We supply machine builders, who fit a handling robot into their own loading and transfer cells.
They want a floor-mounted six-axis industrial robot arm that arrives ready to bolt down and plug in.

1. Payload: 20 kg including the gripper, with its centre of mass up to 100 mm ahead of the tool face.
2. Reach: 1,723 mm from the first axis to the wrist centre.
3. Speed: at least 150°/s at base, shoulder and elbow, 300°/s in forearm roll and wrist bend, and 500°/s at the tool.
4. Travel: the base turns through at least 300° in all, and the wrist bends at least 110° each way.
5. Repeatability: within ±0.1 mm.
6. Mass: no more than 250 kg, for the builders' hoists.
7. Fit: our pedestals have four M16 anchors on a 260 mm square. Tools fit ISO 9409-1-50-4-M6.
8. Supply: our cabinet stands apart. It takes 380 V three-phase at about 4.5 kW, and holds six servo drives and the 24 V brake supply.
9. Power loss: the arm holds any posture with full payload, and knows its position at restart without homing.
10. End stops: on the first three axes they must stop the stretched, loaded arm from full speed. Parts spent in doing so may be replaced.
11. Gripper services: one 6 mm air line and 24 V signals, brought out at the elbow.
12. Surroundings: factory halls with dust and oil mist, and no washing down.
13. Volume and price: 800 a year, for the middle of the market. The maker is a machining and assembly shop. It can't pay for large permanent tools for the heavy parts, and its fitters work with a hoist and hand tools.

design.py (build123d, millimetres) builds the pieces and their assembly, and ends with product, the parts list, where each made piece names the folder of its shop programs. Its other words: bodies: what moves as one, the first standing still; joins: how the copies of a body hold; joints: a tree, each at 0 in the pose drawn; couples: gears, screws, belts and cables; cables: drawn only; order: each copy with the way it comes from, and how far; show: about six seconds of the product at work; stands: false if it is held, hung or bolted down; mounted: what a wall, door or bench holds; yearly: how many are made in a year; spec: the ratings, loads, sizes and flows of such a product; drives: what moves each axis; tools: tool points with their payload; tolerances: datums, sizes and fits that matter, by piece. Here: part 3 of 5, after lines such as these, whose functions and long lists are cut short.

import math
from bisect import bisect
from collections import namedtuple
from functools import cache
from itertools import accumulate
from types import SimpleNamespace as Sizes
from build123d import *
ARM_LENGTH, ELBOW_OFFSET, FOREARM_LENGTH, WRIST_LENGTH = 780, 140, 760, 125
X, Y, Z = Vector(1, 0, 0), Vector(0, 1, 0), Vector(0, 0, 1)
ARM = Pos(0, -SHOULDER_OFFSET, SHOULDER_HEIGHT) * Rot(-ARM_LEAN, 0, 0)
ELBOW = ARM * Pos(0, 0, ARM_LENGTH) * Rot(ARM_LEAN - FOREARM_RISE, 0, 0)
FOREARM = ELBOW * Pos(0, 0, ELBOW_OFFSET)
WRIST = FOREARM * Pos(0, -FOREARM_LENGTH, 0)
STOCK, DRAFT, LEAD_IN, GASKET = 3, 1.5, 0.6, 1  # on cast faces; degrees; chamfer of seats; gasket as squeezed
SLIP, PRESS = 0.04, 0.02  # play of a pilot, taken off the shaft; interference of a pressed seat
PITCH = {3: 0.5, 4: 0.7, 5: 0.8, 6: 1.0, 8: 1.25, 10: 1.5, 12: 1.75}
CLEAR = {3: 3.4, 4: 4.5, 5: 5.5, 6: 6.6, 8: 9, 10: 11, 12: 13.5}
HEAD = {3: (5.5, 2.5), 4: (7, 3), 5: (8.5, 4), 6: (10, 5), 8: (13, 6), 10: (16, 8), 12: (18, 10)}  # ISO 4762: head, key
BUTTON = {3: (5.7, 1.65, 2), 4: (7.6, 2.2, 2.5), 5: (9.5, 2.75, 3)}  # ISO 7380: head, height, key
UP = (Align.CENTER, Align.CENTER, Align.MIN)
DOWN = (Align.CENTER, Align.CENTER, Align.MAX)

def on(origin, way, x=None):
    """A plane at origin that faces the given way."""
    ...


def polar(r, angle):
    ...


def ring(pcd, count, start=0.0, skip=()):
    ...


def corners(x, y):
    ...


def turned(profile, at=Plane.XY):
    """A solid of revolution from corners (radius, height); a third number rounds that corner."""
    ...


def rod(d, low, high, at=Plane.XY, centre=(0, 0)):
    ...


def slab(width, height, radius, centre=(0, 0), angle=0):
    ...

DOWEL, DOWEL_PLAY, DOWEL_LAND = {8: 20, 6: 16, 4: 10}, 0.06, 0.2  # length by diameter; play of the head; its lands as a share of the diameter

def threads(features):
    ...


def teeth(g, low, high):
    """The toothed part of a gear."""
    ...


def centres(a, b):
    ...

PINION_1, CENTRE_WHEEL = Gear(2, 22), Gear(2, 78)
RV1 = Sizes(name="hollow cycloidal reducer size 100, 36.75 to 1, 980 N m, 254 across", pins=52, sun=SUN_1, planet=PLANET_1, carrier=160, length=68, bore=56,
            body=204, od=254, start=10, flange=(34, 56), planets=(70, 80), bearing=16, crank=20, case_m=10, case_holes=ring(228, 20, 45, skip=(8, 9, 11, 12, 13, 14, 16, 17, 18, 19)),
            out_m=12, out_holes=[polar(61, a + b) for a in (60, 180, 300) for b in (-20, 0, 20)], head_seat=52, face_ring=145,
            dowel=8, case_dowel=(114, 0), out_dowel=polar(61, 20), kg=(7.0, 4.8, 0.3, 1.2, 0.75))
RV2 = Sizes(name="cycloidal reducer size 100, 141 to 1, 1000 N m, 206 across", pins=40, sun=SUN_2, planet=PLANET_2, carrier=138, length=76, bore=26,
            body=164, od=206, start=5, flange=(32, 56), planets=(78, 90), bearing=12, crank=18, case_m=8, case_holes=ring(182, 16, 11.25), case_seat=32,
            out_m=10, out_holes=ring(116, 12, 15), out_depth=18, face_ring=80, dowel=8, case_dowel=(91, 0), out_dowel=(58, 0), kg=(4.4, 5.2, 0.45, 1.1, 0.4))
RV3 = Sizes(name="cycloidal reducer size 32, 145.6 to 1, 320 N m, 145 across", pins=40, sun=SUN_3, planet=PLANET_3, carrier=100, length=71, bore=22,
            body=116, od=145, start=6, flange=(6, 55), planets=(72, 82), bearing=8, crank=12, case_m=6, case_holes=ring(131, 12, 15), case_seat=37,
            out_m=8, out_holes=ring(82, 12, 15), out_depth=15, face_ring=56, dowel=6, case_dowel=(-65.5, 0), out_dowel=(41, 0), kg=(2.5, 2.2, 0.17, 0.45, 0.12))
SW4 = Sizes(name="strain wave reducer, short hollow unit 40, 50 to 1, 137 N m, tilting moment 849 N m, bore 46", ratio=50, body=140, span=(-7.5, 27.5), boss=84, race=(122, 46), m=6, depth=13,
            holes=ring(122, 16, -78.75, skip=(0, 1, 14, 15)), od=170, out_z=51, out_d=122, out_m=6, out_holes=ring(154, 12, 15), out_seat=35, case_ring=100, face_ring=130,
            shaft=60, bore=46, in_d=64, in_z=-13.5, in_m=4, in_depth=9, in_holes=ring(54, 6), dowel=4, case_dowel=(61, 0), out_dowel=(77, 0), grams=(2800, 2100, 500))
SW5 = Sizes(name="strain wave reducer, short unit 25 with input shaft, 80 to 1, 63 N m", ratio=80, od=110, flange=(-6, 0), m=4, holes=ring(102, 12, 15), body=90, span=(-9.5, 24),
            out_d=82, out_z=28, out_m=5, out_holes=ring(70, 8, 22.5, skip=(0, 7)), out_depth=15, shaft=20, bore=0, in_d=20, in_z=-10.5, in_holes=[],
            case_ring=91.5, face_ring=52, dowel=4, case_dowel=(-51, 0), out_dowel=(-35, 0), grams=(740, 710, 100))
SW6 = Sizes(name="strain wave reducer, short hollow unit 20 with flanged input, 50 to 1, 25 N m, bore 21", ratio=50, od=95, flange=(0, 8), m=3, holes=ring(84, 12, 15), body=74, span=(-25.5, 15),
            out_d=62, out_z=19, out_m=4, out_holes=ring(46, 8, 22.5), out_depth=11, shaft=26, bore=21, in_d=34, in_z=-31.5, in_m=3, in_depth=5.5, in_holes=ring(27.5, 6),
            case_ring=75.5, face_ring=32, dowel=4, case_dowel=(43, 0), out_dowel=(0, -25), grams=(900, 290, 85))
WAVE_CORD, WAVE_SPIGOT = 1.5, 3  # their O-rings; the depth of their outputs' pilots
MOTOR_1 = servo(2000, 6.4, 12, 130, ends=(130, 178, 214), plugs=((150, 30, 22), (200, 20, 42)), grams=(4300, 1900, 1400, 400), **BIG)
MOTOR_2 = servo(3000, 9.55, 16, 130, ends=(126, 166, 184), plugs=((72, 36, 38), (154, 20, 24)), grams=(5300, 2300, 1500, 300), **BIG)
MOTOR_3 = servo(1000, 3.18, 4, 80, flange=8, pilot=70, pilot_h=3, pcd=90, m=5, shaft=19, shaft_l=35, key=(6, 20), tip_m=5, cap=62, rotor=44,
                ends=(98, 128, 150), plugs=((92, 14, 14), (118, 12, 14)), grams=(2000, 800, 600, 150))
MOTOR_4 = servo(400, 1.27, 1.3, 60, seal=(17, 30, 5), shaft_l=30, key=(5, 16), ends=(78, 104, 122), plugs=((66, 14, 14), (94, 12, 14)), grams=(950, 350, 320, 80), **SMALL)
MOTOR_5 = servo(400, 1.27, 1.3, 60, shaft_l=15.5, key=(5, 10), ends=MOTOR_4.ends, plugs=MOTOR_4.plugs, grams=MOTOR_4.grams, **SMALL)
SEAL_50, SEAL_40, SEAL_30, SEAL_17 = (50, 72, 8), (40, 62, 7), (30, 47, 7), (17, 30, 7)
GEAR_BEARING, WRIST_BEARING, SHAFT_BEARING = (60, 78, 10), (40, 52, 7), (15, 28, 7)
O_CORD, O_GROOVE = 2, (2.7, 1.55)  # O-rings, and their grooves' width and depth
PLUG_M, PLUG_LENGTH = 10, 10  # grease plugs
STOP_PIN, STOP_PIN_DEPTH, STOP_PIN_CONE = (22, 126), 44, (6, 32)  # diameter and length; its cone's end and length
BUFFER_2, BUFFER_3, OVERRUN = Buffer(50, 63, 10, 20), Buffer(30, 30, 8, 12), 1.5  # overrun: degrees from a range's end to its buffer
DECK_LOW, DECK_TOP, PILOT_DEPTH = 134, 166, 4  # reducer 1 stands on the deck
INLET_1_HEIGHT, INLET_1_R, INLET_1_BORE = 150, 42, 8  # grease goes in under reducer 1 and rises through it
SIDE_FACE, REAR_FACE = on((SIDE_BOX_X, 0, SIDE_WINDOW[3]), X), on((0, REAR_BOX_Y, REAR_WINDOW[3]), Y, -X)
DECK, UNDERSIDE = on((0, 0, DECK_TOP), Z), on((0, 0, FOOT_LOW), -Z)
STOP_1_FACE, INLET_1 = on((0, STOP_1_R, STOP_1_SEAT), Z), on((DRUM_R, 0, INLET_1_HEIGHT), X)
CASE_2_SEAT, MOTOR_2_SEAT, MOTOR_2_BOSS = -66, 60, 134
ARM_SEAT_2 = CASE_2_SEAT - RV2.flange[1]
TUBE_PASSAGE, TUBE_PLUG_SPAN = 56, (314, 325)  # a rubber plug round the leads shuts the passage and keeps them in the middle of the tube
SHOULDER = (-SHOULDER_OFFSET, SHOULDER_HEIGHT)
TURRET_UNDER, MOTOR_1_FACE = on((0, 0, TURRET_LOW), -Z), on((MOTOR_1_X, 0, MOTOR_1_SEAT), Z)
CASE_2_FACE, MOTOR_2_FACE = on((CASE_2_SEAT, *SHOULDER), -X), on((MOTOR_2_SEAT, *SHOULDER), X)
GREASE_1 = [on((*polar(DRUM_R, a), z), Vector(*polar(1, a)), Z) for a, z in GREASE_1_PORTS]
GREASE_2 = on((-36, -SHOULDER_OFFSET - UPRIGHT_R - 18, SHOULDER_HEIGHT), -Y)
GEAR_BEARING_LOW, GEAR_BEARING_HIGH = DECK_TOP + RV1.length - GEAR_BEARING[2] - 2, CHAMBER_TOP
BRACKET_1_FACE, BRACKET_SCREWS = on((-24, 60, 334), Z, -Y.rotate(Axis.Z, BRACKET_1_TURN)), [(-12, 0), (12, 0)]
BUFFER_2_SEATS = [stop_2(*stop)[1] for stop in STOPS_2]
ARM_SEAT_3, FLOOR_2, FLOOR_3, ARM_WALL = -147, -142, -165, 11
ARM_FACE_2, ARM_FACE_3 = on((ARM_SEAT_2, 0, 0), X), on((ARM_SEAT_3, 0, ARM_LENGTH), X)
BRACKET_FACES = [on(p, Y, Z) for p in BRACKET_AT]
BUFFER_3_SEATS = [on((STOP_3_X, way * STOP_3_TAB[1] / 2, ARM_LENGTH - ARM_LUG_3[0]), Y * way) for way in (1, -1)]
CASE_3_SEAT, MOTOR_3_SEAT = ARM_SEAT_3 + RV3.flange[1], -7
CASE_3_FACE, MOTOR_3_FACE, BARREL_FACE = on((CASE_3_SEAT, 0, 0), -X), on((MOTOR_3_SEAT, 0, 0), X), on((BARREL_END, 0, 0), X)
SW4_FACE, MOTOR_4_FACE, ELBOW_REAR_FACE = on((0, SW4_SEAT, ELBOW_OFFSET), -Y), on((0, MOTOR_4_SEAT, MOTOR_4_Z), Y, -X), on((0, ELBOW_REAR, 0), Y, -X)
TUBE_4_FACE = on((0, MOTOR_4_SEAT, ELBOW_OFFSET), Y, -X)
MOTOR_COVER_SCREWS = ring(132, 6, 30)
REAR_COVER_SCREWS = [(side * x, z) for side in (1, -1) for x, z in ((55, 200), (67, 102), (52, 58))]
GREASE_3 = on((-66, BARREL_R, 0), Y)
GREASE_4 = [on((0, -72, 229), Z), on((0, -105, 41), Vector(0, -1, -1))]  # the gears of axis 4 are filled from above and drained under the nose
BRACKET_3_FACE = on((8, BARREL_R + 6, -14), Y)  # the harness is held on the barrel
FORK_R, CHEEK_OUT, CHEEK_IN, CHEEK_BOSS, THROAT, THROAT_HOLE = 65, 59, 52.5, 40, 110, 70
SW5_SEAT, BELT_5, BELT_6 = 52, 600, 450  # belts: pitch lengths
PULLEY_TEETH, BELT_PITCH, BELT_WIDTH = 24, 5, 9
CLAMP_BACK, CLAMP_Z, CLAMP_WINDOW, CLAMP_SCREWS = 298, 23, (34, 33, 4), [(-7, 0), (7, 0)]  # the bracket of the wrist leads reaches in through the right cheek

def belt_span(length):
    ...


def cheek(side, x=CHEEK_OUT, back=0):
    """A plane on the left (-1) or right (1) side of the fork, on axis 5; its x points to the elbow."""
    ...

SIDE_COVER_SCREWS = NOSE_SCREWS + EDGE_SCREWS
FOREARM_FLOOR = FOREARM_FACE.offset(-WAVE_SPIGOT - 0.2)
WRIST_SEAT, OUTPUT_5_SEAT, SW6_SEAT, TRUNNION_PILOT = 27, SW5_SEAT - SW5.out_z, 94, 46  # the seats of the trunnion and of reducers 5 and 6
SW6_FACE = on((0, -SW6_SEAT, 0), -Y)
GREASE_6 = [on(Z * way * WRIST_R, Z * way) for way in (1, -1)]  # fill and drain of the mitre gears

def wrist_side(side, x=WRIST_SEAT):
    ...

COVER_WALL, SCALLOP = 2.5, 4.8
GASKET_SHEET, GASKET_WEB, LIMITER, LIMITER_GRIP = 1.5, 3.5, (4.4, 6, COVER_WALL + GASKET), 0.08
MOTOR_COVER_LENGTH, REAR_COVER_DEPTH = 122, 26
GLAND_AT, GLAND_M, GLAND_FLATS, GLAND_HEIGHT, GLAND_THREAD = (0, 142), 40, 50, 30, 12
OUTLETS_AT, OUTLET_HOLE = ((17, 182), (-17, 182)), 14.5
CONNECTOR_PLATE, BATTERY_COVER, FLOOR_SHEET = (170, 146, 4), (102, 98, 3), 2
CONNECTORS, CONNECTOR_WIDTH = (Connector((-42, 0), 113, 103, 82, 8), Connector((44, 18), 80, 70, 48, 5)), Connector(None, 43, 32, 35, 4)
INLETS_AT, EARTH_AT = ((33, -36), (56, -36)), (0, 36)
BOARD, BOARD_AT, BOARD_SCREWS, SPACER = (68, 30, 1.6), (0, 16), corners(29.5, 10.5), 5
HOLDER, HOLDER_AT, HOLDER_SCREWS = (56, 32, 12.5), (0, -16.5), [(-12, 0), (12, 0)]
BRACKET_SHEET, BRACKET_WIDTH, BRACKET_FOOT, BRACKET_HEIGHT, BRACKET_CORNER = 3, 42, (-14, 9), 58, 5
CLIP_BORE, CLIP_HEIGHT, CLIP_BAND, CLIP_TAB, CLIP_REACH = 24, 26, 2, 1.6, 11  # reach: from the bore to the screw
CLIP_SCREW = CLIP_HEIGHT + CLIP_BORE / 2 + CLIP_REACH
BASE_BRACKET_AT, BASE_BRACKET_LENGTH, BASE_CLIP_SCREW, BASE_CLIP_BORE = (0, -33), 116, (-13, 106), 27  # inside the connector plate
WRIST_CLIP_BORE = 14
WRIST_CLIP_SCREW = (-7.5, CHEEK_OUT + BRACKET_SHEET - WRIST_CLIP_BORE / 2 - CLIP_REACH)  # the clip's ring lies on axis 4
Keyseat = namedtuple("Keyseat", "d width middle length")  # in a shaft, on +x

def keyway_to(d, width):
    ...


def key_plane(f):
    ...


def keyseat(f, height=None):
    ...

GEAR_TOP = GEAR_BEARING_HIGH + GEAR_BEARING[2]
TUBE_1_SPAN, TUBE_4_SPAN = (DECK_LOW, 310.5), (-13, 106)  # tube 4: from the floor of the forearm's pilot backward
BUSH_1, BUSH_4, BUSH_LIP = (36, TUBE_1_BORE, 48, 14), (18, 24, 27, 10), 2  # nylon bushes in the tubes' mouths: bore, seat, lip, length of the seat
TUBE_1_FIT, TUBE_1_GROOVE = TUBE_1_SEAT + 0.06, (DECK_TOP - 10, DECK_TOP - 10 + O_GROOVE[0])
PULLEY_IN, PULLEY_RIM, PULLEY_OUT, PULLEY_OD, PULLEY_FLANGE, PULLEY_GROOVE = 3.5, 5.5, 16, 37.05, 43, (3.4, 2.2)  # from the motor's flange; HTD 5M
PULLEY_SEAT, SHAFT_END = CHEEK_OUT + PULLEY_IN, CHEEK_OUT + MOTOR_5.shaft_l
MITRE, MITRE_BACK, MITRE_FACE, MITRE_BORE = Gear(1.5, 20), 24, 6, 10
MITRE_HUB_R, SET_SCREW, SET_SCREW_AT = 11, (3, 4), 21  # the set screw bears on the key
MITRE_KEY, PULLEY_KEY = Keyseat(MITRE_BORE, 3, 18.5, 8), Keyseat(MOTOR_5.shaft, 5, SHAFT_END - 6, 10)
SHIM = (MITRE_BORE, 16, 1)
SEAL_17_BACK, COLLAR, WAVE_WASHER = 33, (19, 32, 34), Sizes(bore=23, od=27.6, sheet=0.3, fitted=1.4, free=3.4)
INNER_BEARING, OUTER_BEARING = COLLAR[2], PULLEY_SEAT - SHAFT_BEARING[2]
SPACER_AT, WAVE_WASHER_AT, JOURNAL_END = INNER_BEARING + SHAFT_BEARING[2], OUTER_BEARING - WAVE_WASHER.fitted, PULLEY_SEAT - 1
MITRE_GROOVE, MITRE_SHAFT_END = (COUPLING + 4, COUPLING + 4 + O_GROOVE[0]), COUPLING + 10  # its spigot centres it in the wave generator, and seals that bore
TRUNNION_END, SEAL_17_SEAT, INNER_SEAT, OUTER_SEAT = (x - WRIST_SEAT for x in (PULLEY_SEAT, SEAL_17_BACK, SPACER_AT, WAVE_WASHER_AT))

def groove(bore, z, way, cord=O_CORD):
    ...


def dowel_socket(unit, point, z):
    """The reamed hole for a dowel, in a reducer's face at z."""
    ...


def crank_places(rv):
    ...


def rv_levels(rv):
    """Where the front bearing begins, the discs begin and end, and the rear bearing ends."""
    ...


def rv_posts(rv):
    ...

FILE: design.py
def make_reducer_carrier(rv):
    (a, b, c, d), r = rv_levels(rv), (rv.carrier - SLIP) / 2
    race, bore = (rv.carrier - rv.bearing) / 2, rv.bore / 2
    with BuildPart() as carrier:
        add(turned([(bore, 0), (r - 1, 0), (r, 1), (r, a), (race, a), (race, b), (bore, b)]))
        add(turned([(bore, c), (race, c), (race, d), (r, d), (r, rv.length), (bore, rv.length)]))
        add([rod(size, b, c, centre=p) for p, size in rv_posts(rv)])
        add([rod(rv.crank + 0.1, b - 10.1, rv.length, centre=p) for p in crank_places(rv)], mode=Mode.SUBTRACT)
        add([groove(rv.face_ring, 0, 1), dowel_socket(rv, rv.out_dowel, 0)], mode=Mode.SUBTRACT)
        if rv is RV1:  # through screws, the collar of the cable tube, the grease way and the centre gear's bearing
            seat = GEAR_BEARING_LOW - DECK_TOP
            cuts = [rod(CLEAR[rv.out_m], 0, rv.length, centre=p) for p in rv.out_holes] + [rod(HEAD[rv.out_m][0] + 2, rv.head_seat, rv.length, centre=p) for p in rv.out_holes]
            add([*cuts, rod(rv.bore + 3, 0, 4), rod(INLET_1_BORE, 0, b, centre=(INLET_1_R, 0)), rod(GEAR_BEARING[1], seat, rv.length), rod(GEAR_BEARING[1] - 6, seat - 2, seat)], mode=Mode.SUBTRACT)
        else:
            add([rod(rv.out_m, 0, rv.out_depth, centre=p) for p in rv.out_holes], mode=Mode.SUBTRACT)
    return carrier.part


def make_reducer_bearing(rv):
    r, size = rv.carrier / 2, rv.bearing
    with BuildPart() as bearing:
        add(turned([(r - size / 2 + 0.05, 0.05), (r + size / 2, 0.05), (r + size / 2, size - 0.05), (r - size / 2 + 0.05, size - 0.05)]))
        add([groove(2 * r - size / 3, z, way, size / 3) for z, way in ((0, 1), (size, -1))], mode=Mode.SUBTRACT)
    return bearing.part


def make_reducer_disc(rv):
    _, b, c, _ = rv_levels(rv)
    with BuildPart() as cycloid:
        Cylinder((rv.carrier + rv.bearing) / 2 - 1, (c - b) / 2 - 1, align=UP)
        Hole(rv.bore / 2 + 2)
        for p, size in rv_posts(rv) + [(p, rv.crank + 3.1) for p in crank_places(rv)]:
            with Locations(p):
                Hole(size / 2 + (size != rv.crank + 3.1))
    return cycloid.part


def make_reducer_crank(rv):
    _, b, c, _ = rv_levels(rv)
    with BuildPart() as crank:
        add([rod(rv.crank, b - 10, rv.planets[0]), rod(rv.crank + 3, b + 0.1, c - 0.1), teeth(rv.planet, *rv.planets)])
    return crank.part


def rv_threads(rv):
    holes, m, a, b = (rv.case_holes, rv.case_m, *rv.flange[::-1]) if rv is RV1 else (rv.out_holes, rv.out_m, 0, rv.out_depth)
    return [{"male": False, "d": m, "pitch": PITCH[m], "from": [*p, a], "to": [*p, b]} for p in holes]


def make_wave_housing(sw):
    (low, high), (a, b), r = sw.span, sw.flange, (sw.body - SLIP) / 2
    below = [(r - 0.8, low), (r, low + 0.8), (r, a)] if low < a else []
    with BuildPart() as housing:
        add(turned([(sw.shaft / 2 + 0.1, low), *below, (sw.od / 2, a), (sw.od / 2, b), (r, b), (r, high - 0.8), (r - 0.8, high), (sw.out_d / 2 + 0.1, high), (sw.out_d / 2 + 0.1, 2), (sw.shaft / 2 + 0.1, 2)]))
        add([groove(sw.case_ring, 0, 1 if b else -1, WAVE_CORD), dowel_socket(sw, sw.case_dowel, 0)], mode=Mode.SUBTRACT)
        with Locations(Plane.XY.offset(b)), Locations(sw.holes):
            Hole(CLEAR[sw.m] / 2, b - a)
    return housing.part


def make_wave_output(sw):
    r, bore = (sw.out_d - SLIP * (sw is not SW6)) / 2, sw.shaft / 2 + 0.1
    with BuildPart() as output:  # with its crossed roller bearing
        add(turned([(bore, 2.1), (r, 2.1), (r, sw.out_z - 0.5), (r - 0.5, sw.out_z), (bore, sw.out_z)]))
        with Locations(Plane.XY.offset(sw.out_z)), Locations(sw.out_holes):
            Hole(sw.out_m / 2, sw.out_depth)
        add(dowel_socket(sw, sw.out_dowel, sw.out_z), mode=Mode.SUBTRACT)
        if sw.face_ring:
            add(groove(sw.face_ring, sw.out_z, -1, WAVE_CORD), mode=Mode.SUBTRACT)
    return output.part


def make_spline_housing(sw):
    (low, high), (race, top), r, bore = sw.span, sw.race, (sw.body - SLIP) / 2, sw.shaft / 2 + 0.1
    with BuildPart() as housing:  # circular spline, input cover and the inner ring of the crossed roller bearing
        add(turned([(bore, low), (sw.boss / 2 - 0.8, low), (sw.boss / 2, low + 0.8), (sw.boss / 2, 0), (r - 0.8, 0), (r, 0.8), (r, high), (race / 2, high), (race / 2, top), (bore, top)]))
        add([groove(sw.case_ring, 0, 1, WAVE_CORD), dowel_socket(sw, sw.case_dowel, 0), *[rod(sw.m, 0, sw.depth, centre=p) for p in sw.holes]], mode=Mode.SUBTRACT)
    return housing.part


def make_ring_output(sw):
    low, (race, top), r, pilot, bore = sw.span[1] + 0.5, sw.race, sw.od / 2, (sw.out_d - SLIP) / 2, sw.shaft / 2 + 0.1
    face = sw.out_z + WAVE_SPIGOT
    with BuildPart() as output:  # the bearing's outer ring, with the flexspline and the output cover
        add(turned([(race / 2 + 0.1, low), (r - 0.8, low), (r, low + 0.8), (r, sw.out_z - 0.8), (r - 0.8, sw.out_z), (pilot, sw.out_z), (pilot, face - 0.5), (pilot - 0.5, face), (bore, face),
                    (bore, top + 0.1), (race / 2 + 0.1, top + 0.1)]))
        add([groove(sw.face_ring, sw.out_z, -1, WAVE_CORD), dowel_socket(sw, sw.out_dowel, sw.out_z)], mode=Mode.SUBTRACT)
        with Locations(on((0, 0, low), -Z)), Locations(sw.out_holes):
            CounterBoreHole(CLEAR[sw.out_m] / 2, HEAD[sw.out_m][0] / 2 + 0.5, sw.out_seat - low)
    return output.part


def make_wave_generator(sw):
    with BuildPart() as shaft:
        add([rod(sw.shaft, sw.in_z, sw.out_z - 2), rod(sw.in_d, sw.in_z, sw.span[0] - 0.4)])
        if sw.bore:
            Hole(sw.bore / 2)
            add([rod(sw.in_m, sw.in_z, sw.in_z + sw.in_depth, centre=p) for p in sw.in_holes], mode=Mode.SUBTRACT)
        else:  # a keyed end like the motor's
            end = SW5_SEAT - SHAFT_END
            add(rod(MOTOR_5.shaft, end, sw.in_z))
            add([keyseat(PULLEY_KEY._replace(middle=SW5_SEAT - PULLEY_KEY.middle)), rod(4, end, end + 11)], mode=Mode.SUBTRACT)
    return shaft.part


def blind(points, m, a, b):
    return [{"male": False, "d": m, "pitch": PITCH[m], "from": [*p, a], "to": [*p, b]} for p in points]


def motor_outline(m):
    with BuildSketch() as outline:
        RectangleRounded(m.frame, m.frame, 0.09 * m.frame)
        core = m.pcd / 2 - HEAD[m.m][0] / 2 - 1  # corners are cut away for the screws
        if m.panel:  # four flat panels stand on a round body
            with PolarLocations(0, 4), Locations((m.panel / 2, m.panel / 2)):
                Rectangle(m.frame, m.frame, align=Align.MIN, mode=Mode.SUBTRACT)
            Circle(core - 1)
        else:
            with PolarLocations(core, 4, 45):
                Rectangle(m.frame, m.frame, align=(Align.MIN, Align.CENTER), mode=Mode.SUBTRACT)
        fillet(outline.vertices(), 4 if m.panel else 0.05 * m.frame)
    return outline.face()


def motor_key(m):
    return Keyseat(m.shaft, m.key[0], m.pilot_h + m.key[1] / 2 + (1.5 if m is MOTOR_5 else 4), m.key[1])


def make_motor_stator(m):
    with BuildPart() as stator:
        extrude(slab(m.frame, m.frame, 0.09 * m.frame), -m.flange)
        with Locations(ring(m.pcd, 4, 45)):
            Hole(CLEAR[m.m] / 2)
        extrude(motor_outline(m).moved(Pos(0, 0, -m.ends[0])), m.ends[0] - m.flange, Z)
        add(turned([(0, 0), ((m.pilot - SLIP) / 2, 0), ((m.pilot - SLIP) / 2, m.pilot_h - 0.5), (m.pilot / 2 - 0.5, m.pilot_h), (0, m.pilot_h)]))
        add([rod(m.rotor + 1, -m.ends[0], -m.flange - 4), rod(m.shaft + 3.1, -m.ends[0], m.pilot_h)], mode=Mode.SUBTRACT)
        if m is not MOTOR_5:
            add(groove(m.pilot + 1, 0, -1), mode=Mode.SUBTRACT)
        if m.seal:
            add(rod(m.seal[1], m.pilot_h - m.seal[2], m.pilot_h), mode=Mode.SUBTRACT)
    return stator.part


def make_motor_rotor(m):
    with BuildPart() as rotor:
        add([rod(m.shaft, -m.ends[2] + 8, m.shaft_l), rod(m.shaft + 3, -m.ends[0] + 2, m.pilot_h + 0.5), rod(m.rotor, -m.ends[0] + 0.2, -m.flange - 4.2)])
        add([keyseat(motor_key(m)), rod(m.tip_m, m.shaft_l - 2.8 * m.tip_m, m.shaft_l)], mode=Mode.SUBTRACT)
    return rotor.part


def make_motor_brake(m):
    with BuildPart() as brake:
        extrude(motor_outline(m).moved(Pos(0, 0, -m.ends[1])), m.ends[1] - m.ends[0], Z)
        chamfer(brake.faces().sort_by(Axis.Z)[0].edges(), 0.02 * m.frame)
        chamfer(brake.faces().sort_by(Axis.Z)[-1].edges(), 0.6)
        add(rod(m.shaft + 0.1, -m.ends[1], -m.ends[0]), mode=Mode.SUBTRACT)
    return brake.part


def make_motor_encoder(m):
    bore, (_, a, b) = m.shaft / 2 + 0.05, m.ends
    with BuildPart() as encoder:
        add(turned([(0, -b), (m.cap / 2 - 1, -b, 0.08 * m.cap), (m.cap / 2, -a), (bore, -a), (bore, 7.5 - b), (0, 7.5 - b)]))
    return encoder.part


def plug_spots(m):
    """For the power and the encoder plug: where it stands on the motor, its diameter and height, and the way its lead leaves."""
    ways = {MOTOR_3.name: (Z, (X + Z).normalized()), MOTOR_4.name: (-X, -Z)}.get(m.name, (X, X))
    return [(Vector(0, (m.frame if back < m.ends[1] else m.cap - 1) / 2, -back), d, high, way) for (back, d, high), way in zip(m.plugs, ways)]


def plug_mouth(m, k):
    foot, d, high, way = plug_spots(m)[k]
    return foot + Y * (high - 0.36 * d) + way * (0.5 * d + 4), way


def make_motor_plug(m, k):
    foot, d, high, way = plug_spots(m)[k]
    with BuildPart() as plug:  # keyed socket, coupling ring and angled plug
        add(turned([(0, 0), (0.42 * d, 0), (0.42 * d, 0.15 * high), (d / 2, 0.15 * high), (d / 2, high, 0.12 * d), (0, high)], on(foot + Y * 0.3 * (foot.Y < m.frame / 2), Y)))
        add(rod(0.6 * d, -0.5 * d - 4, 0, on(plug_mouth(m, k)[0], way)))
    return plug.part


def make_key(width, length):
    with BuildPart() as key:
        with BuildSketch():
            SlotOverall(length, width - 0.02)
        extrude(amount=width)
    return key.part

def make_mitre_gear(phase):
    """Straight bevel teeth toward the apex at the origin, turned from the keyway by phase pitches."""
    m, count = MITRE.module, MITRE.teeth
    cone, pressure = m * count / math.sqrt(2), math.radians(20)
    involute = lambda a: math.tan(a) - a
    thick, base = (m * math.pi / 2 - 0.12) / (2 * cone), cone * math.cos(pressure)
    half = lambda h: (thick + involute(pressure) - involute(math.acos(min(base / (cone + h), 1)))) * math.sqrt(2)

    def spot(h, angle, scale):  # h above the pitch cone, on the back cone
        r, z = (cone + h) / math.sqrt(2), (cone - h) / math.sqrt(2)
        return Vector(r * math.cos(angle), r * math.sin(angle), z) * scale
    heights, toe = (-1.4 * m, -0.8 * m, -0.4 * m, 0, 0.5 * m, m), 1 - MITRE_FACE / cone
    flank = [(h, side * half(h)) for side in (-1, 1) for h in heights[::-side]]
    middle = lambda scale: on(spot(0, 0, scale), Vector(1, 0, 1), Y)
    flat = lambda p, scale: p * (cone * scale / p.dot(middle(scale).z_dir))
    tooth = Solid.make_loft([Wire.make_polygon([flat(spot(h, a, 1), scale) for h, a in flank]) for scale in (toe, 1)], True)
    root = lambda scale: (spot(-1.25 * m, 0, scale).X, spot(-1.25 * m, 0, scale).Z)
    with BuildPart() as gear:
        add(turned([(MITRE_BORE / 2, root(toe - 0.01)[1]), root(toe - 0.01), root(1.01), (MITRE_HUB_R, root(1.01)[1] + 2), (MITRE_HUB_R, MITRE_BACK), (MITRE_BORE / 2, MITRE_BACK)]))
        with PolarLocations(0, count, 360 * phase / count):
            add(tooth)
        Box(keyway_to(MITRE_BORE, MITRE_KEY.width), MITRE_KEY.width, MITRE_BACK, align=(Align.MIN, Align.CENTER, Align.MIN), mode=Mode.SUBTRACT)
        add(rod(SET_SCREW[0], 0, MITRE_HUB_R + 1, on((0, 0, SET_SCREW_AT), X)), mode=Mode.SUBTRACT)
    return gear.part


def make_set_screw():
    m, length = SET_SCREW
    with BuildPart() as screw:
        add(turned([(0, -length), (0.38 * m, -length), (m / 2, 0.12 * m - length), (m / 2, 0), (0, 0)]))
        with BuildSketch():
            RegularPolygon(m / 4, 6, major_radius=False)
        extrude(amount=-m / 2, mode=Mode.SUBTRACT)
    return screw.part


def make_belt(length):
    """Round-tooth belt of 5 mm pitch: one pulley at the origin, the other on +x."""
    r, span = PULLEY_TEETH * BELT_PITCH / (2 * math.pi), belt_span(length)

    def spot(s, h):
        lap = span + math.pi * r
        s, turn = s % length % lap, s % length >= lap
        x, y = (s, r + h) if s < span else (span + (r + h) * math.sin((s - span) / r), (r + h) * math.cos((s - span) / r))
        return (span - x, -y, 0) if turn else (x, y, 0)
    tooth = [(-1.7, -0.6), (-1.4, -1.6), (-0.6, -2.5), (0.6, -2.5), (1.4, -1.6), (1.7, -0.6)]
    with BuildPart() as belt:
        with BuildSketch():
            with Locations((span / 2, 0)):
                SlotCenterToCenter(span, 2 * (r + 1.2))
            add(-Face(Wire.make_polygon([spot(k * BELT_PITCH + u, h) for k in range(length // BELT_PITCH) for u, h in tooth])), mode=Mode.SUBTRACT)
        extrude(amount=BELT_WIDTH / 2, both=True)
    return belt.part


def make_bearing_ring(size, outer):
    d, od, width = size
    r, gap = (d + od) / 4, 0.12 * (od - d) / 2
    a, b = (r - gap + 0.05, od / 2) if outer else (d / 2, r - gap)
    edge, half = (a, 0.2 * width - 0.03) if outer else (b, 0.2 * width)
    raceway = [(edge, width / 2 + half), (edge - gap, width / 2 + half - gap / 2), (edge - gap, width / 2 - half + gap / 2), (edge, width / 2 - half)]
    with BuildPart() as race:
        add(turned([(a, 0.4), (r + gap, 0.4), (r + gap, 0), (b, 0), (b, width), (r + gap, width), (r + gap, width - 0.4), (a, width - 0.4), *raceway] if outer else
                   [(a, 0), (b, 0), *raceway[::-1], (b, width), (a, width)]))
    return race.part


def make_lip_seal(size):
    r, h, w = size[0] / 2, (size[1] - size[0]) / 2, size[2]
    case = [(0.93, 0), (1, 0.1), (1, 0.9), (0.93, 1), (0.76, 1), (0.72, 0.95), (0.72, 0.28)]
    lip = [(0.3, 0.28), (0.25, 0.42), (0.3, 0.56), (0.4, 0.66), (0.36, 0.88), (0.23, 0.95), (0, 0.72), (0.205, 0.28), (0.22, 0)]
    with BuildPart() as seal:
        add(turned([(r + a * h, b * w) for a, b in case] + [(r + a * w, b * w) for a, b in lip]))
    return seal.part


@cache
def make_screw(m, length, button=False):
    (head, key), high = (BUTTON[m][::2], BUTTON[m][1]) if button else (HEAD[m], m)
    top = [(head / 2, 0.2 * high), (0.4 * head, 0.7 * high), (0.27 * head, high)] if button else [(head / 2, 0.9 * m), (head / 2 - 0.1 * m, m)]
    with BuildPart() as screw:
        add(turned([(0, -length), (0.425 * m, -length), (m / 2, 0.075 * m - length), (m / 2, 0), (head / 2, 0), *top, (0, high)]))
        with BuildSketch(Plane.XY.offset(high)):
            RegularPolygon(key / 2, 6, major_radius=False)
        extrude(amount=-0.55 * high, mode=Mode.SUBTRACT)
    return screw.part


def make_grease_plug():
    with BuildPart() as plug:
        Cylinder(PLUG_M / 2, PLUG_LENGTH, align=DOWN)
        with BuildSketch():
            RegularPolygon(2.5, 6, major_radius=False)
        extrude(amount=-4, mode=Mode.SUBTRACT)
    return plug.part


def make_sleeve(bore, outside, length):
    with BuildPart() as sleeve:
        Cylinder(outside / 2, length, align=UP)
        Hole(bore / 2)
    return sleeve.part


def make_wave_washer():
    w = WAVE_WASHER
    crest = (w.fitted - w.sheet) / 2
    edge = lambda d: Edge.make_spline([(*polar(d / 2, a), crest + polar(crest, 3 * a)[0]) for a in range(0, 360, 10)], periodic=True)
    with BuildPart() as washer:  # three waves, at the fitted height
        extrude(Face.make_surface_from_curves(edge(w.bore), edge(w.od)), w.sheet, Z)
    return washer.part


def make_end_bush(bore, seat, lip, length):
    r = seat / 2 + 0.05
    with BuildPart() as bush:
        add(turned([(bore / 2, -length, 1.5), (r - 0.6, -length), (r, 1.5 - length), (r, 0), (lip / 2, 0), (lip / 2, BUSH_LIP, 0.8), (bore / 2, BUSH_LIP, 3)]))
    return bush.part


def make_buffer(b):
    with BuildPart() as buffer:  # bonded to a steel plate with a stud
        add(turned([(0, -b.stud), (0.425 * b.m, -b.stud), (b.m / 2, 0.075 * b.m - b.stud), (b.m / 2, 0), (b.d / 2, 0), (b.d / 2, b.length, 0.08 * b.d), (0, b.length)]))
    return buffer.part


def make_dowel(d):
    """The head on +z, its lands on y."""
    half, r, land = DOWEL[d] / 2, (d - DOWEL_PLAY) / 2, DOWEL_LAND * d / 2
    with BuildPart() as pin:
        with BuildSketch():
            Polygon((land, r), (-land, r), (-0.7 * r, 0), (-land, -r), (land, -r), (0.7 * r, 0), align=None)
        extrude(amount=half)
        add(turned([(0, 0), (r, 0), (r, half - 0.1 * d), (r - 0.1 * d, half), (0, half)]), mode=Mode.INTERSECT)
        add(turned([(0, -half), (0.4 * d, -half), (d / 2, 0.1 * d - half), (d / 2, 0), (0, 0)]))
    return pin.part


def make_cable_gland():
    with BuildPart() as gland:
        with BuildSketch():
            RegularPolygon(GLAND_FLATS / 2, 6, major_radius=False)
        extrude(amount=9)
        add(turned([(0, -GLAND_THREAD), (GLAND_M / 2, -GLAND_THREAD), (GLAND_M / 2, 0), (GLAND_FLATS / 2 - 1, 0), (GLAND_FLATS / 2 - 1, GLAND_HEIGHT, 5), (0, GLAND_HEIGHT)]))
        add([rod(CLIP_BORE + 1, 0, GLAND_HEIGHT), rod(GLAND_M - 6, -GLAND_THREAD, 12)], mode=Mode.SUBTRACT)
    return gland.part


def make_tube_plug():
    r, (low, high) = TUBE_PASSAGE / 2, TUBE_PLUG_SPAN
    with BuildPart() as plug:
        add(turned([(0, low), (r - 0.6, low), (r + 0.6, low + 1.5), (r + 0.6, high - 2), (r + 3, high - 2), (r + 3, high, 1), (0, high)]))
        add([rod(d, low, high, centre=Vector(*packed) * LANE_SPREAD) for d, _, packed in LEADS.values()], mode=Mode.SUBTRACT)
    return plug.part


def make_throat_plug():
    r = THROAT_HOLE / 2
    with BuildPart() as plug:
        add(turned([(0, 1.5), (r + 3, 1.5, 1), (r + 3, 0), (r + 0.9, 0), (r + 0.9, -6.5), (r - 0.5, -8), (r - 2.5, -8), (r - 2.5, -0.5), (0, -0.5)]))
    return plug.part


def make_connector(c):
    w = CONNECTOR_WIDTH
    with BuildPart() as housing:
        extrude(slab(w.flange, c.flange, 4), 4)
        with Locations(corners(w.pitch / 2, c.pitch / 2)):
            Hole(CLEAR[4] / 2)
        extrude(slab(w.flange, c.flange - 20, 6), 28)
        extrude(slab(w.flange - 7, c.flange - 27, 4).moved(Pos(0, 0, 28)), -14, mode=Mode.SUBTRACT)
        extrude(slab(w.cutout - 2, c.cutout - 2, 3), -14)  # the insert; its contacts are drawn alike
        with Locations((0, 0, 14)):
            with GridLocations(8, 8.5, w.rows, c.rows):
                Cylinder(1.25, 9, align=UP)
            with Locations((17, c.cutout / 2 - 8)):
                Box(3, 4, 12, align=UP)  # its key
        with Locations((0, 0, 18)), Locations(Rot(0, 90, 0)), GridLocations(1, c.cutout - 16, 1, 2):
            with Locations((0, 0, 23), (0, 0, -23)):
                Cylinder(3, 4)  # pins for the hood's levers
    return housing.part


def make_bulkhead(bore, mouth):
    with BuildPart() as fitting:
        with BuildSketch():
            RegularPolygon(8.5, 6, major_radius=False)
        extrude(amount=4)
        add(turned([(bore / 2, -14), (7, -14), (7, 0), (6, 0), (6, 14), (mouth / 2, 14), (mouth / 2, 5), (bore / 2, 5)]))
    return fitting.part


def make_ring_terminal():
    with BuildPart() as lug:
        Cylinder(6, 1, align=UP)
        with Locations((0, -12, 0)):
            Box(5, 14, 1, align=UP)
        with Locations((0, -16, 0)):
            Box(5, 7, 4, align=UP)
        Hole(3.2)
    return lug.part


def make_p_clip(bore):
    """Its screw on z, the leads along y."""
    centre = (bore / 2 + CLIP_REACH, bore / 2 + CLIP_BAND)
    with BuildPart() as clip:
        with BuildSketch(Plane.XZ):
            with Locations((-6, 0)):
                Rectangle(centre[0] + 6, CLIP_TAB, align=Align.MIN)
            with Locations(centre):
                Circle(bore / 2 + CLIP_BAND)
                Circle(bore / 2, mode=Mode.SUBTRACT)
        extrude(amount=6, both=True)
        Hole(CLEAR[5] / 2)
    return clip.part


def make_nut(m, flats, height, collar=0):
    with BuildPart() as nut:
        with BuildSketch():
            RegularPolygon(flats / 2, 6, major_radius=False)
        extrude(amount=height)
        if collar:
            add(rod(flats - 1, height, height + collar))
        Hole(m / 2)
    return nut.part


CELL, CELL_AT = (14.5, 50.5), 8


def make_battery_holder():
    with BuildPart() as holder:
        Box(*HOLDER, align=UP)
        with BuildSketch(Plane.YZ):  # two cradles, whose thin lips reach past the cells' middle
            with Locations((-CELL_AT, 2 + CELL[0] / 2), (CELL_AT, 2 + CELL[0] / 2)):
                Circle(CELL[0] / 2)
                Rectangle(CELL[0] - 0.9, HOLDER[2], align=(Align.CENTER, Align.MIN))
        extrude(amount=CELL[1] / 2, both=True, mode=Mode.SUBTRACT)
        with Locations((0, 0, 2)), Locations(HOLDER_SCREWS):
            Cylinder(3.5, HOLDER[2], align=UP, mode=Mode.SUBTRACT)
            Hole(CLEAR[3] / 2)
    return holder.part


def make_cell():
    with BuildPart() as cell:
        Cylinder(CELL[0] / 2, CELL[1])
    return cell.part


# ---------------------------------------------------------------- where everything sits
HOME = Location()


def at(frame, plane, z=0, turn=0):
    return frame * plane.location * Pos(0, 0, z) * Rot(0, 0, turn)


def flipped(place):
    return place * Rot(180, 0, 0)


def spread(place, points):
    return [place * Pos(*p) for p in points]


RV_AT = {1: at(HOME, DECK), 2: at(HOME, on((ARM_SEAT_2, *SHOULDER), X)), 3: at(ELBOW, on((ARM_SEAT_3, 0, 0), X))}  # cases
CARRIER_AT = {1: RV_AT[1], 2: at(ARM, ARM_FACE_2), 3: at(ARM, ARM_FACE_3)}
SW_AT = {4: at(ELBOW, SW4_FACE), 5: at(WRIST, wrist_side(1, -SW5_SEAT)), 6: at(WRIST, SW6_FACE)}
MOTOR_PLATE_AT = {5: at(FOREARM, cheek(-1, back=belt_span(BELT_5))), 6: at(FOREARM, cheek(1, back=belt_span(BELT_6)))}
MOTOR_AT = {1: flipped(at(HOME, MOTOR_1_FACE)) * Rot(0, 0, -90), 2: flipped(at(HOME, MOTOR_2_FACE)), 3: flipped(at(ELBOW, MOTOR_3_FACE)) * Rot(0, 0, -90),
            4: flipped(at(ELBOW, MOTOR_4_FACE)) * Rot(0, 0, 180), **MOTOR_PLATE_AT}
# The rotors are turned so that their pinions mesh.
ROTOR_AT = {1: MOTOR_AT[1] * Rot(0, 0, 90 + 180 / PINION_1.teeth), 2: flipped(CARRIER_AT[2] * Pos(0, 0, MOTOR_2_SEAT - ARM_SEAT_2)),
            3: flipped(CARRIER_AT[3] * Pos(0, 0, MOTOR_3_SEAT - ARM_SEAT_3)), 4: MOTOR_AT[4] * Rot(0, 0, -90), 5: MOTOR_AT[5], 6: MOTOR_AT[6]}
GEAR_4_AT = SW_AT[4] * Rot(0, 0, -90)
BELT_SHAFT_AT, MITRE_SHAFT_AT = at(WRIST, wrist_side(1, 0), turn=180), at(WRIST, on((0, 0, 0), -Y))
DRIVEN_AT = {5: at(FOREARM, cheek(-1)), 6: at(FOREARM, cheek(1))}
TRUNNION_AT, CAP_AT = at(WRIST, wrist_side(1)), at(FOREARM, cheek(1, SW5_SEAT))
BRACKET_PLACES = [("turret", at(HOME, BRACKET_1_FACE)), *[("lower arm", at(ARM, face)) for face in BRACKET_FACES], ("elbow", at(ELBOW, BRACKET_3_FACE))]
CONNECTOR_PLATE_AT, BATTERY_COVER_AT, FLOOR_PLATE_AT = (at(HOME, face) for face in (REAR_FACE, SIDE_FACE, UNDERSIDE))
BASE_BRACKET_PLACE = CONNECTOR_PLATE_AT * Rot(0, 180, 0) * Pos(*BASE_BRACKET_AT)
FOREARM_BRACKET_PLACE = at(FOREARM, on((CHEEK_OUT + BRACKET_SHEET, CLAMP_BACK - FOREARM_LENGTH, CLAMP_Z), -X, -Y))
CONNECTOR_FACE, BATTERY_INSIDE = CONNECTOR_PLATE_AT * Pos(0, 0, CONNECTOR_PLATE[2]), BATTERY_COVER_AT * Rot(0, 180, 0)
BOARD_PLACE, HOLDER_PLACE = BATTERY_INSIDE * Pos(*BOARD_AT, SPACER), BATTERY_INSIDE * Pos(*HOLDER_AT)
MOTOR_COVER_AT, REAR_COVER_AT = at(ELBOW, BARREL_FACE, GASKET), at(ELBOW, ELBOW_REAR_FACE, GASKET)
SIDE_COVER_AT = [at(FOREARM, cheek(side), GASKET) for side in (-1, 1)]
REAR_COVER_TOP = REAR_COVER_AT * Pos(0, 0, REAR_COVER_DEPTH)
FITTINGS = [("ground", CONNECTOR_FACE, INLETS_AT, CONNECTOR_PLATE[2]), ("elbow", REAR_COVER_TOP, OUTLETS_AT, COVER_WALL)]
REDUCERS, WAVES = {1: RV1, 2: RV2, 3: RV3}, {4: SW4, 5: SW5, 6: SW6}
MOTORS = {1: MOTOR_1, 2: MOTOR_2, 3: MOTOR_3, 4: MOTOR_4, 5: MOTOR_5, 6: MOTOR_5}
MOTOR_NAME = {1: "Motor 1", 2: "Motor 2", 3: "Motor 3", 4: "Motor 4", 5: "Wrist motor", 6: "Wrist motor"}
MOTOR_LINK = {1: "turret", 2: "turret", 3: "elbow", 4: "elbow", 5: "forearm", 6: "forearm"}
CASE_LINK, CARRIER_LINK = {1: "turret", 2: "turret", 3: "elbow"}, {1: "ground", 2: "lower arm", 3: "lower arm"}
WAVE_LINKS = {4: ("elbow", "forearm"), 5: ("forearm", "wrist"), 6: ("wrist", "flange")}


def crank_at(n, k):
    """A crankshaft, its planet gear in mesh with the sun."""
    rv = REDUCERS[n]
    return CARRIER_AT[n] * Rot(0, 0, 120 * k) * Pos(centres(rv.sun, rv.planet), 0) * Rot(0, 0, 180 + (180 + 120 * k * rv.sun.teeth % 360) / rv.planet.teeth)


PIECES, PLACES = {}, {}  # each piece's entry; each copy's body and place


def piece(name, entry, *copies):
    PIECES[name] = entry
    PLACES.setdefault(name, []).extend(copies)


def made(name, material, finish, *copies, cuts=()):
    entry = {"folder": name.lower().replace(" ", "_"), "material": material, "finish": finish}
    piece(name, {**entry, "threads": threads(cuts)} if threads(cuts) else entry, *copies)


def bought(name, sold_as, material, finish, grams, *copies, **more):
    piece(name, {"bought": sold_as, "material": material, "finish": finish, "grams": grams, **more}, *copies)


def each(link, places):
    return [(link, place) for place in places]


WHITE, BLACK, COVER_WHITE, GEAR_STEEL = "#f2f3f5 paint", "#141414 paint", "#f2f3f5 plastic", "case-hardening steel 16MnCr5"
made("Base", "ductile iron", WHITE, ("ground", HOME))
made("Turret", "ductile iron", WHITE, ("turret", HOME))
made("Lower arm", "ductile iron", WHITE, ("lower arm", ARM))
made("Elbow housing", "aluminium A356", WHITE, ("elbow", ELBOW))  # the aluminium castings are bought from the foundry in temper T6
made("Forearm", "aluminium A356", WHITE, ("forearm", FOREARM))
made("Wrist body", "aluminium A356", WHITE, ("wrist", WRIST))
made("Tool flange", "alloy steel 42CrMo4", "blackened steel", ("flange", SW_AT[6]))
made("Nose ring", "aluminium 6061-T6", WHITE, ("wrist", SW_AT[6]))
made("Centre gear", GEAR_STEEL, "ground steel", ("centre gear", HOME))
for n in (1, 2, 3, 4):
    made(f"Pinion {n}", GEAR_STEEL, "ground steel", (f"rotor {n}", ROTOR_AT[n]))
made("Gear 4", GEAR_STEEL, "ground steel", ("input 4", GEAR_4_AT))
made("Cable tube 1", "steel C45", "blackened steel", ("ground", HOME))
made("Cable tube 4", "steel C45", "blackened steel", ("forearm", at(FOREARM, FOREARM_FLOOR)))
made("Belt shaft", "alloy steel 42CrMo4", "bright steel", ("belt shaft", BELT_SHAFT_AT))
made("Mitre shaft", "alloy steel 42CrMo4", "bright steel", ("input 6", MITRE_SHAFT_AT))
made("Trunnion", "steel C45", "blackened steel", ("wrist", TRUNNION_AT))
made("Bearing cap", "aluminium 6061-T6", "aluminium", ("forearm", CAP_AT))
PULLEY_PLACES = [("rotor 5", ROTOR_AT[5]), ("input 5", DRIVEN_AT[5]), ("rotor 6", ROTOR_AT[6]), ("belt shaft", DRIVEN_AT[6])]
made("Pulley", "aluminium 6061-T6", "anodised aluminium", *PULLEY_PLACES)
made("Pulley rim", "structural steel S355", "zinc steel", *[(link, p * Pos(0, 0, PULLEY_OUT)) for link, p in PULLEY_PLACES])
made("Motor plate", "mild steel S235", "zinc steel", *each("forearm", MOTOR_PLATE_AT.values()))
made("Side cover", "PC-ABS", COVER_WHITE, *each("forearm", SIDE_COVER_AT))
made("Motor cover", "PC-ABS", COVER_WHITE, ("elbow", MOTOR_COVER_AT))
made("Rear cover", "PC-ABS", COVER_WHITE, ("elbow", REAR_COVER_AT))
made("Connector plate", "mild steel S235", "zinc steel", ("ground", CONNECTOR_PLATE_AT))
made("Battery cover", "steel DC01", WHITE, ("ground", BATTERY_COVER_AT))
made("Floor plate", "steel DC01", "zinc steel", ("ground", FLOOR_PLATE_AT))
made("Harness bracket", "mild steel S235", WHITE, *BRACKET_PLACES)
made("Base bracket", "mild steel S235", "zinc steel", ("ground", BASE_BRACKET_PLACE))
made("Stop pin", "alloy steel 42CrMo4", "blackened steel", ("ground", at(HOME, STOP_1_FACE, -STOP_PIN_DEPTH)))
made("Battery board", "FR4", "green plastic", ("ground", BOARD_PLACE))
for name, link, places in (("Side gasket", "forearm", SIDE_COVER_AT), ("Motor cover gasket", "elbow", [MOTOR_COVER_AT]), ("Rear gasket", "elbow", [REAR_COVER_AT]),
                           ("Connector gasket", "ground", [CONNECTOR_PLATE_AT]), ("Battery gasket", "ground", [BATTERY_COVER_AT]), ("Floor gasket", "ground", [FLOOR_PLATE_AT])):
    made(name, "foam", "light grey rubber", *each(link, [p * Pos(0, 0, -GASKET) for p in places]))
made("Shaft spacer", "steel C45", "bright steel", ("belt shaft", BELT_SHAFT_AT * Pos(0, 0, SPACER_AT)))
made("Forearm bracket", "mild steel S235", "zinc steel", ("forearm", FOREARM_BRACKET_PLACE))

for n, rv in REDUCERS.items():
    case, carrier, crank, cycloid, bearing = (1000 * kg for kg in rv.kg)
    a, b, c, _ = rv_levels(rv)
    bought(f"Reducer {n} case", rv.name, "alloy steel", WHITE, case, (CASE_LINK[n], RV_AT[n]), threads=rv_threads(rv) if n == 1 else [])
    bought(f"Reducer {n} carrier", rv.name, "alloy steel", "grey steel", carrier, (CARRIER_LINK[n], CARRIER_AT[n]), threads=[] if n == 1 else rv_threads(rv))
    bought(f"Reducer {n} crankshaft", rv.name, "alloy steel", "ground steel", crank, *[(f"crank {n}{'abc'[k]}", crank_at(n, k)) for k in range(3)])
    bought(f"Reducer {n} cycloid disc", rv.name, "bearing steel", "ground steel", cycloid, *each(CARRIER_LINK[n], [CARRIER_AT[n] * Pos(0, 0, z + 0.5) for z in (b, (b + c) / 2)]))
    bought(f"Reducer {n} main bearing", rv.name, "bearing steel", "ground steel", bearing, *each(CASE_LINK[n], [RV_AT[n] * Pos(0, 0, z) for z in (a, c)]))
for n, sw in WAVES.items():
    place = {4: GEAR_4_AT, 5: SW_AT[5] * Rot(0, 0, 180), 6: SW_AT[6]}[n]
    in_threads = blind(sw.in_holes, sw.in_m, sw.in_z, sw.in_z + sw.in_depth) if sw.bore else blind([(0, 0)], 4, SW5_SEAT - SHAFT_END, SW5_SEAT - SHAFT_END + 11)
    bought(f"Reducer {n} housing", sw.name, "alloy steel", "grey steel", sw.grams[0], (WAVE_LINKS[n][0], SW_AT[n]), threads=blind(sw.holes, sw.m, 0, sw.depth) if n == 4 else [])
    bought(f"Reducer {n} output", sw.name, "bearing steel", WHITE if n == 4 else "bright steel", sw.grams[1], (WAVE_LINKS[n][1], SW_AT[n]),
           threads=[] if n == 4 else blind(sw.out_holes, sw.out_m, sw.out_z, sw.out_z - sw.out_depth))
    bought(f"Reducer {n} wave generator", sw.name, "alloy steel", "bright steel", sw.grams[2], (f"input {n}", place), threads=in_threads)
for n, m in MOTORS.items():
    name, link, place = MOTOR_NAME[n], MOTOR_LINK[n], MOTOR_AT[n]
    bought(f"{name} stator", m.name, "aluminium", BLACK, m.grams[0], (link, place))
    bought(f"{name} rotor", m.name, "steel", "bright steel", m.grams[1], (f"rotor {n}", ROTOR_AT[n]), threads=blind([(0, 0)], m.tip_m, m.shaft_l, m.shaft_l - 2.8 * m.tip_m))
    bought(f"{name} brake {m.brake} N m", m.name, "steel", BLACK, m.grams[2], (link, place))
    bought(f"{name} encoder", m.name, "aluminium", BLACK, m.grams[3], (link, place))
    bought(f"{name} power plug", m.name, "zinc", BLACK, 60 if m.frame > 80 else 6, (link, place))
    bought(f"{name} encoder plug", m.name, "zinc", BLACK, 20 if m.frame > 80 else 4, (link, place))
bought("Motor 4 oil seal", MOTOR_4.name, "rubber", "black rubber", 5, ("elbow", MOTOR_AT[4] * Pos(0, 0, MOTOR_4.pilot_h - MOTOR_4.seal[2])))

KEYS = {"Key 6x28": (6, 28, [(f"rotor {n}", at(ROTOR_AT[n], key_plane(motor_key(MOTORS[n])))) for n in (1, 2)]),
        "Key 6x20": (6, 20, [("rotor 3", at(ROTOR_AT[3], key_plane(motor_key(MOTOR_3))))]),
        "Key 5x16": (5, 16, [("rotor 4", at(ROTOR_AT[4], key_plane(motor_key(MOTOR_4))))]),
        "Key 5x10": (5, 10, [(link, at(p, key_plane(motor_key(MOTOR_5)))) for link, p in PULLEY_PLACES]),
        "Key 3x8": (3, 8, [("belt shaft", at(BELT_SHAFT_AT, key_plane(MITRE_KEY))), ("input 6", at(MITRE_SHAFT_AT, key_plane(MITRE_KEY)))])}
for name, (width, length, copies) in KEYS.items():
    bought(name, f"parallel key DIN6885 A {width} x {width} x {length}, steel C45", "steel C45", "bright steel", round(0.007 * width * width * length, 1), *copies)
MITRES = "mitre gear, module 1.5, 20 teeth, hardened and ground, bore 10 with keyway and M3 hole"
HUB_THREAD = [{"male": False, "d": SET_SCREW[0], "pitch": PITCH[SET_SCREW[0]], "from": [MITRE_HUB_R, 0, SET_SCREW_AT], "to": [keyway_to(MITRE_BORE, MITRE_KEY.width), 0, SET_SCREW_AT]}]
bought("Mitre pinion", MITRES + ", keyway under a tooth", "alloy steel", "ground steel", 42, ("belt shaft", BELT_SHAFT_AT), threads=HUB_THREAD)
bought("Mitre wheel", MITRES + ", keyway under a gap", "alloy steel", "ground steel", 42, ("input 6", MITRE_SHAFT_AT), threads=HUB_THREAD)
bought("Mitre shim", "shim rings DIN988 {} x {}, a pack of {} mm as set".format(*SHIM), "steel", "bright steel", 1,
       ("belt shaft", BELT_SHAFT_AT * Pos(0, 0, MITRE_BACK)), ("input 6", MITRE_SHAFT_AT * Pos(0, 0, MITRE_BACK)))
bought("Wave washer", "wave spring washer for bearing 6001, {od} x {bore} x {sheet}, 40 N, {free} high when free".format(**vars(WAVE_WASHER)), "spring steel", "bright steel", 0.4,
       ("wrist", TRUNNION_AT * Pos(0, 0, OUTER_SEAT)), flexible=True)
piece("Set screw", {"bought": "ISO4026 M%dx%d" % SET_SCREW},
      *[(link, place * Pos(SET_SCREW_AT - MITRE_KEY.middle, 0, MITRE_KEY.width + SET_SCREW[1])) for link, place in KEYS["Key 3x8"][2]])
for n, length in ((5, BELT_5), (6, BELT_6)):
    bought(f"Belt {n}", f"timing belt HTD 5M, 5 mm pitch, {BELT_WIDTH} wide, endless, {length} long", "rubber", "black rubber", round(0.031 * length),
           ("forearm", DRIVEN_AT[n] * Pos(0, 0, (PULLEY_RIM + PULLEY_OUT) / 2)), flexible=True)

for name, sold_as, grams, outer_link, inner_link, places in (
        ("Lower gear bearing", RV1.name, 50, "ground", "centre gear", [Pos(0, 0, GEAR_BEARING_LOW)]),
        ("Upper gear bearing", "thin section ball bearing 60 x 78 x 10, radial, sealed, 11.4 kN", 50, "turret", "centre gear", [Pos(0, 0, GEAR_BEARING_HIGH)]),
        ("Wrist bearing", "thin section ball bearing 40 x 52 x 7, radial, sealed, 3.4 kN", 16, "forearm", "wrist", [TRUNNION_AT * Pos(0, 0, 17)]),
        ("Shaft bearing", "ball bearing 6902-2RS, 15 x 28 x 7", 8, "wrist", "belt shaft", [BELT_SHAFT_AT * Pos(0, 0, z) for z in (INNER_BEARING, OUTER_BEARING)])):
    bought(f"{name} outer ring", sold_as, "bearing steel", "ground steel", grams, *each(outer_link, places))
    bought(f"{name} inner ring", sold_as, "bearing steel", "ground steel", grams, *each(inner_link, places))
SEALS = {"Lip seal 50": (SEAL_50, [("turret", flipped(Pos(0, 0, GEAR_TOP + 11.3))), ("turret", MOTOR_AT[1] * Pos(0, 0, MOTOR_1.pilot_h + 3))]),
         "Lip seal 40": (SEAL_40, [("turret", MOTOR_AT[2] * Pos(0, 0, MOTOR_2.pilot_h + 3))]),
         "Lip seal 30": (SEAL_30, [("elbow", MOTOR_AT[3] * Pos(0, 0, MOTOR_3.pilot_h + 3)), ("elbow", flipped(at(ELBOW, TUBE_4_FACE, -1)))]),
         "Lip seal 17": (SEAL_17, [("wrist", flipped(TRUNNION_AT * Pos(0, 0, SEAL_17_SEAT)))])}
for name, (size, copies) in SEALS.items():
    bought(name, "rotary shaft seal {} x {} x {}, type A, fkm".format(*size), "rubber", "black rubber", round(0.55 * size[0]), *copies)
O_RINGS = {}  # each is drawn unsqueezed in its groove
for n, rv in REDUCERS.items():
    O_RINGS[f"O-ring of case {n}"] = (rv.body + 2, O_CORD, [(CASE_LINK[n], RV_AT[n] * Pos(0, 0, rv.flange[1] - O_GROOVE[1] / 2))])
    O_RINGS[f"O-ring of carrier {n}"] = (rv.face_ring, O_CORD, [(CARRIER_LINK[n], CARRIER_AT[n] * Pos(0, 0, O_GROOVE[1] / 2))])
for n in (1, 2, 3, 4):
    O_RINGS[f"O-ring of motor {n}"] = (MOTORS[n].pilot + 1, O_CORD, [(MOTOR_LINK[n], MOTOR_AT[n] * Pos(0, 0, -O_GROOVE[1] / 2))])
for n, sw in WAVES.items():
    sunk = O_GROOVE[1] * WAVE_CORD / O_CORD / 2
    O_RINGS[f"O-ring of reducer {n}"] = (sw.case_ring, WAVE_CORD, [(WAVE_LINKS[n][0], SW_AT[n] * Pos(0, 0, -sunk if n == 5 else sunk))])
    if sw.face_ring:
        O_RINGS[f"O-ring of output {n}"] = (sw.face_ring, WAVE_CORD, [(WAVE_LINKS[n][1], SW_AT[n] * Pos(0, 0, sw.out_z - sunk))])
O_RINGS["O-ring of the trunnion"] = (TRUNNION_PILOT + 1, O_CORD, [("wrist", TRUNNION_AT * Pos(0, 0, -O_GROOVE[1] / 2))])
O_RINGS["O-ring of the mitre shaft"] = (17.5, O_CORD, [("input 6", MITRE_SHAFT_AT * Pos(0, 0, sum(MITRE_GROOVE) / 2))])
O_RINGS["O-ring of tube 1"] = (SEAL_50[0] + 0.5, O_CORD, [("ground", Pos(0, 0, sum(TUBE_1_GROOVE) / 2))])
for name, (bore, cord, copies) in O_RINGS.items():
    piece(name, {"bought": f"ORING {bore:g}x{cord:g}"}, *copies)

GREASE_PLACES = [("ground", INLET_1.location), *each("turret", [f.location for f in (*GREASE_1, GREASE_2)]),
                 *each("elbow", [at(ELBOW, f) for f in (GREASE_3, *GREASE_4)]), *each("wrist", [at(WRIST, f) for f in GREASE_6])]
bought("Grease plug", "socket screw plug M10 x 10, coated with thread sealant", "steel", "zinc steel", 5, *GREASE_PLACES, threads=[{"male": True, "d": PLUG_M, "pitch": PITCH[PLUG_M], "from": [0, 0, 0], "to": [0, 0, -PLUG_LENGTH]}])

for name, b, grams, copies in (("Shoulder buffer", BUFFER_2, 170, each("turret", [seat.location for seat in BUFFER_2_SEATS])), ("Elbow buffer", BUFFER_3, 40, each("lower arm", [at(ARM, seat) for seat in BUFFER_3_SEATS]))):
    bought(name, f"polyurethane stop buffer {b.d} x {b.length}, 95 Shore A, on a steel plate with a stud M{b.m} x {b.stud}", "TPU", "light grey rubber", grams, *copies,
           threads=[{"male": True, "d": b.m, "pitch": PITCH[b.m], "from": [0, 0, 0], "to": [0, 0, -b.stud]}])
DOWEL_SEATS = {d: [] for d in DOWEL}  # each dowel: its link, its place, and the piece that it is pressed into
for size, link, place, point, z, way, holder in (
        (RV1, "ground", RV_AT[1], RV1.out_dowel, 0, 1, "Base"), (RV1, "turret", RV_AT[1], RV1.case_dowel, RV1.flange[1], -1, "Turret"),
        (RV2, "turret", RV_AT[2], RV2.case_dowel, RV2.flange[1], -1, "Turret"), (RV2, "lower arm", CARRIER_AT[2], RV2.out_dowel, 0, 1, "Lower arm"),
        (RV3, "lower arm", CARRIER_AT[3], RV3.out_dowel, 0, 1, "Lower arm"), (RV3, "elbow", RV_AT[3], RV3.case_dowel, RV3.flange[1], -1, "Elbow housing"),
        *[(WAVES[n], WAVE_LINKS[n][k], SW_AT[n], (WAVES[n].case_dowel, WAVES[n].out_dowel)[k], k * WAVES[n].out_z, -1 if k or n == 5 else 1, holders[k])
          for n, holders in ((4, ("Elbow housing", "Forearm")), (5, ("Forearm", "Wrist body")), (6, ("Wrist body", "Tool flange"))) for k in (0, 1)]):
    DOWEL_SEATS[size.dowel].append((link, at(place, on((*point, z), Z * way, Vector(*point))), holder))
for d, seats in DOWEL_SEATS.items():
    bought(f"Dowel {d}", f"diamond locating pin {d} x {DOWEL[d]}, hardened, shank m6", "steel", "bright steel", round(0.005 * d * d * DOWEL[d], 1), *[seat[:2] for seat in seats])
COVER_SCREWS = [*[("Side cover", k, "forearm", p, SIDE_COVER_SCREWS) for k, p in enumerate(SIDE_COVER_AT, 1)],
                ("Motor cover", 1, "elbow", MOTOR_COVER_AT, MOTOR_COVER_SCREWS), ("Rear cover", 1, "elbow", REAR_COVER_AT, REAR_COVER_SCREWS)]
bought("Cover sleeve", "knurled brass compression limiter for M4, {} x {} x {}".format(*LIMITER), "brass", "brass", 0.4,
       *[(link, place * Pos(*p, -GASKET)) for _, _, link, place, points in COVER_SCREWS for p in points])
TURRET_CLIP_TURN = 235  # its ring stands above its screw, and leads the harness up and back
ARM_CLIP_TURN = 25  # the lower arm's first clip leads the loop away from the hub and the stop pin
CLIP_PLACES = [(link, at(p, on((0, BRACKET_FOOT[0] + BRACKET_SHEET, CLIP_SCREW), Y, -Z), turn=turn)) for (link, p), turn in zip(BRACKET_PLACES, (TURRET_CLIP_TURN, ARM_CLIP_TURN, 0, 0))]
BASE_CLIP = at(BASE_BRACKET_PLACE, on((BASE_CLIP_SCREW[0], BRACKET_FOOT[0] + BRACKET_SHEET, BASE_CLIP_SCREW[1]), Y))
WRIST_CLIP = at(FOREARM_BRACKET_PLACE, on((WRIST_CLIP_SCREW[0], BRACKET_FOOT[0], WRIST_CLIP_SCREW[1]), -Y, Z))
bought("Harness clip", f"rubber-lined steel P-clip {CLIP_BORE} mm, band 12 wide, M5", "steel", "zinc steel", 14, *CLIP_PLACES)
bought("Base clip", f"rubber-lined steel P-clip {BASE_CLIP_BORE} mm, band 12 wide, M5", "steel", "zinc steel", 15, ("ground", BASE_CLIP))
bought("Forearm clip", f"rubber-lined steel P-clip {WRIST_CLIP_BORE} mm, band 12 wide, M5", "steel", "zinc steel", 9, ("forearm", WRIST_CLIP))
CLIP_SCREWS = [*CLIP_PLACES, ("ground", BASE_CLIP), ("forearm", flipped(WRIST_CLIP * Pos(0, 0, CLIP_TAB - BRACKET_SHEET)))]  # the last is turned round, to pass the window
piece("Clip nut", {"bought": "ISO7040 M5"}, *[(link, flipped(p * Pos(0, 0, -BRACKET_SHEET))) for link, p in CLIP_SCREWS])
GLAND_PLACE = REAR_COVER_TOP * Pos(*GLAND_AT)
bought("Cable gland", "split cable gland M40 x 1.5 with multi-hole insert, nylon", "PA6", "light grey plastic", 55, ("elbow", GLAND_PLACE),
       threads=[{"male": True, "d": GLAND_M, "pitch": 1.5, "from": [0, 0, 0], "to": [0, 0, -GLAND_THREAD]}])
bought("Gland nut", "locknut M40 x 1.5, nylon", "PA6", "light grey plastic", 8, ("elbow", flipped(GLAND_PLACE * Pos(0, 0, -COVER_WALL))),
       threads=[{"male": False, "d": GLAND_M, "pitch": 1.5, "from": [0, 0, 0], "to": [0, 0, 7]}])
bought("Tube plug", "slit rubber cable plug for a 56 mm bore, punched to suit its leads", "rubber", "black rubber", 26, ("turret", HOME))
for n, size, grams, link, place, (low, high) in ((1, BUSH_1, 9, "ground", HOME, TUBE_1_SPAN), (4, BUSH_4, 3, "forearm", at(FOREARM, FOREARM_FLOOR), TUBE_4_SPAN)):
    bought(f"Tube bush {n}", "nylon end bush with a rounded mouth, {} inside, for a tube of {} bore".format(*size), "PA6", "white plastic", grams,
           (link, flipped(place * Pos(0, 0, low))), (link, place * Pos(0, 0, high)))
bought("Throat plug", "rubber sealing plug for a 70 mm hole", "rubber", "light grey rubber", 14, ("forearm", at(WRIST, on((0, THROAT, 0), -Y))))
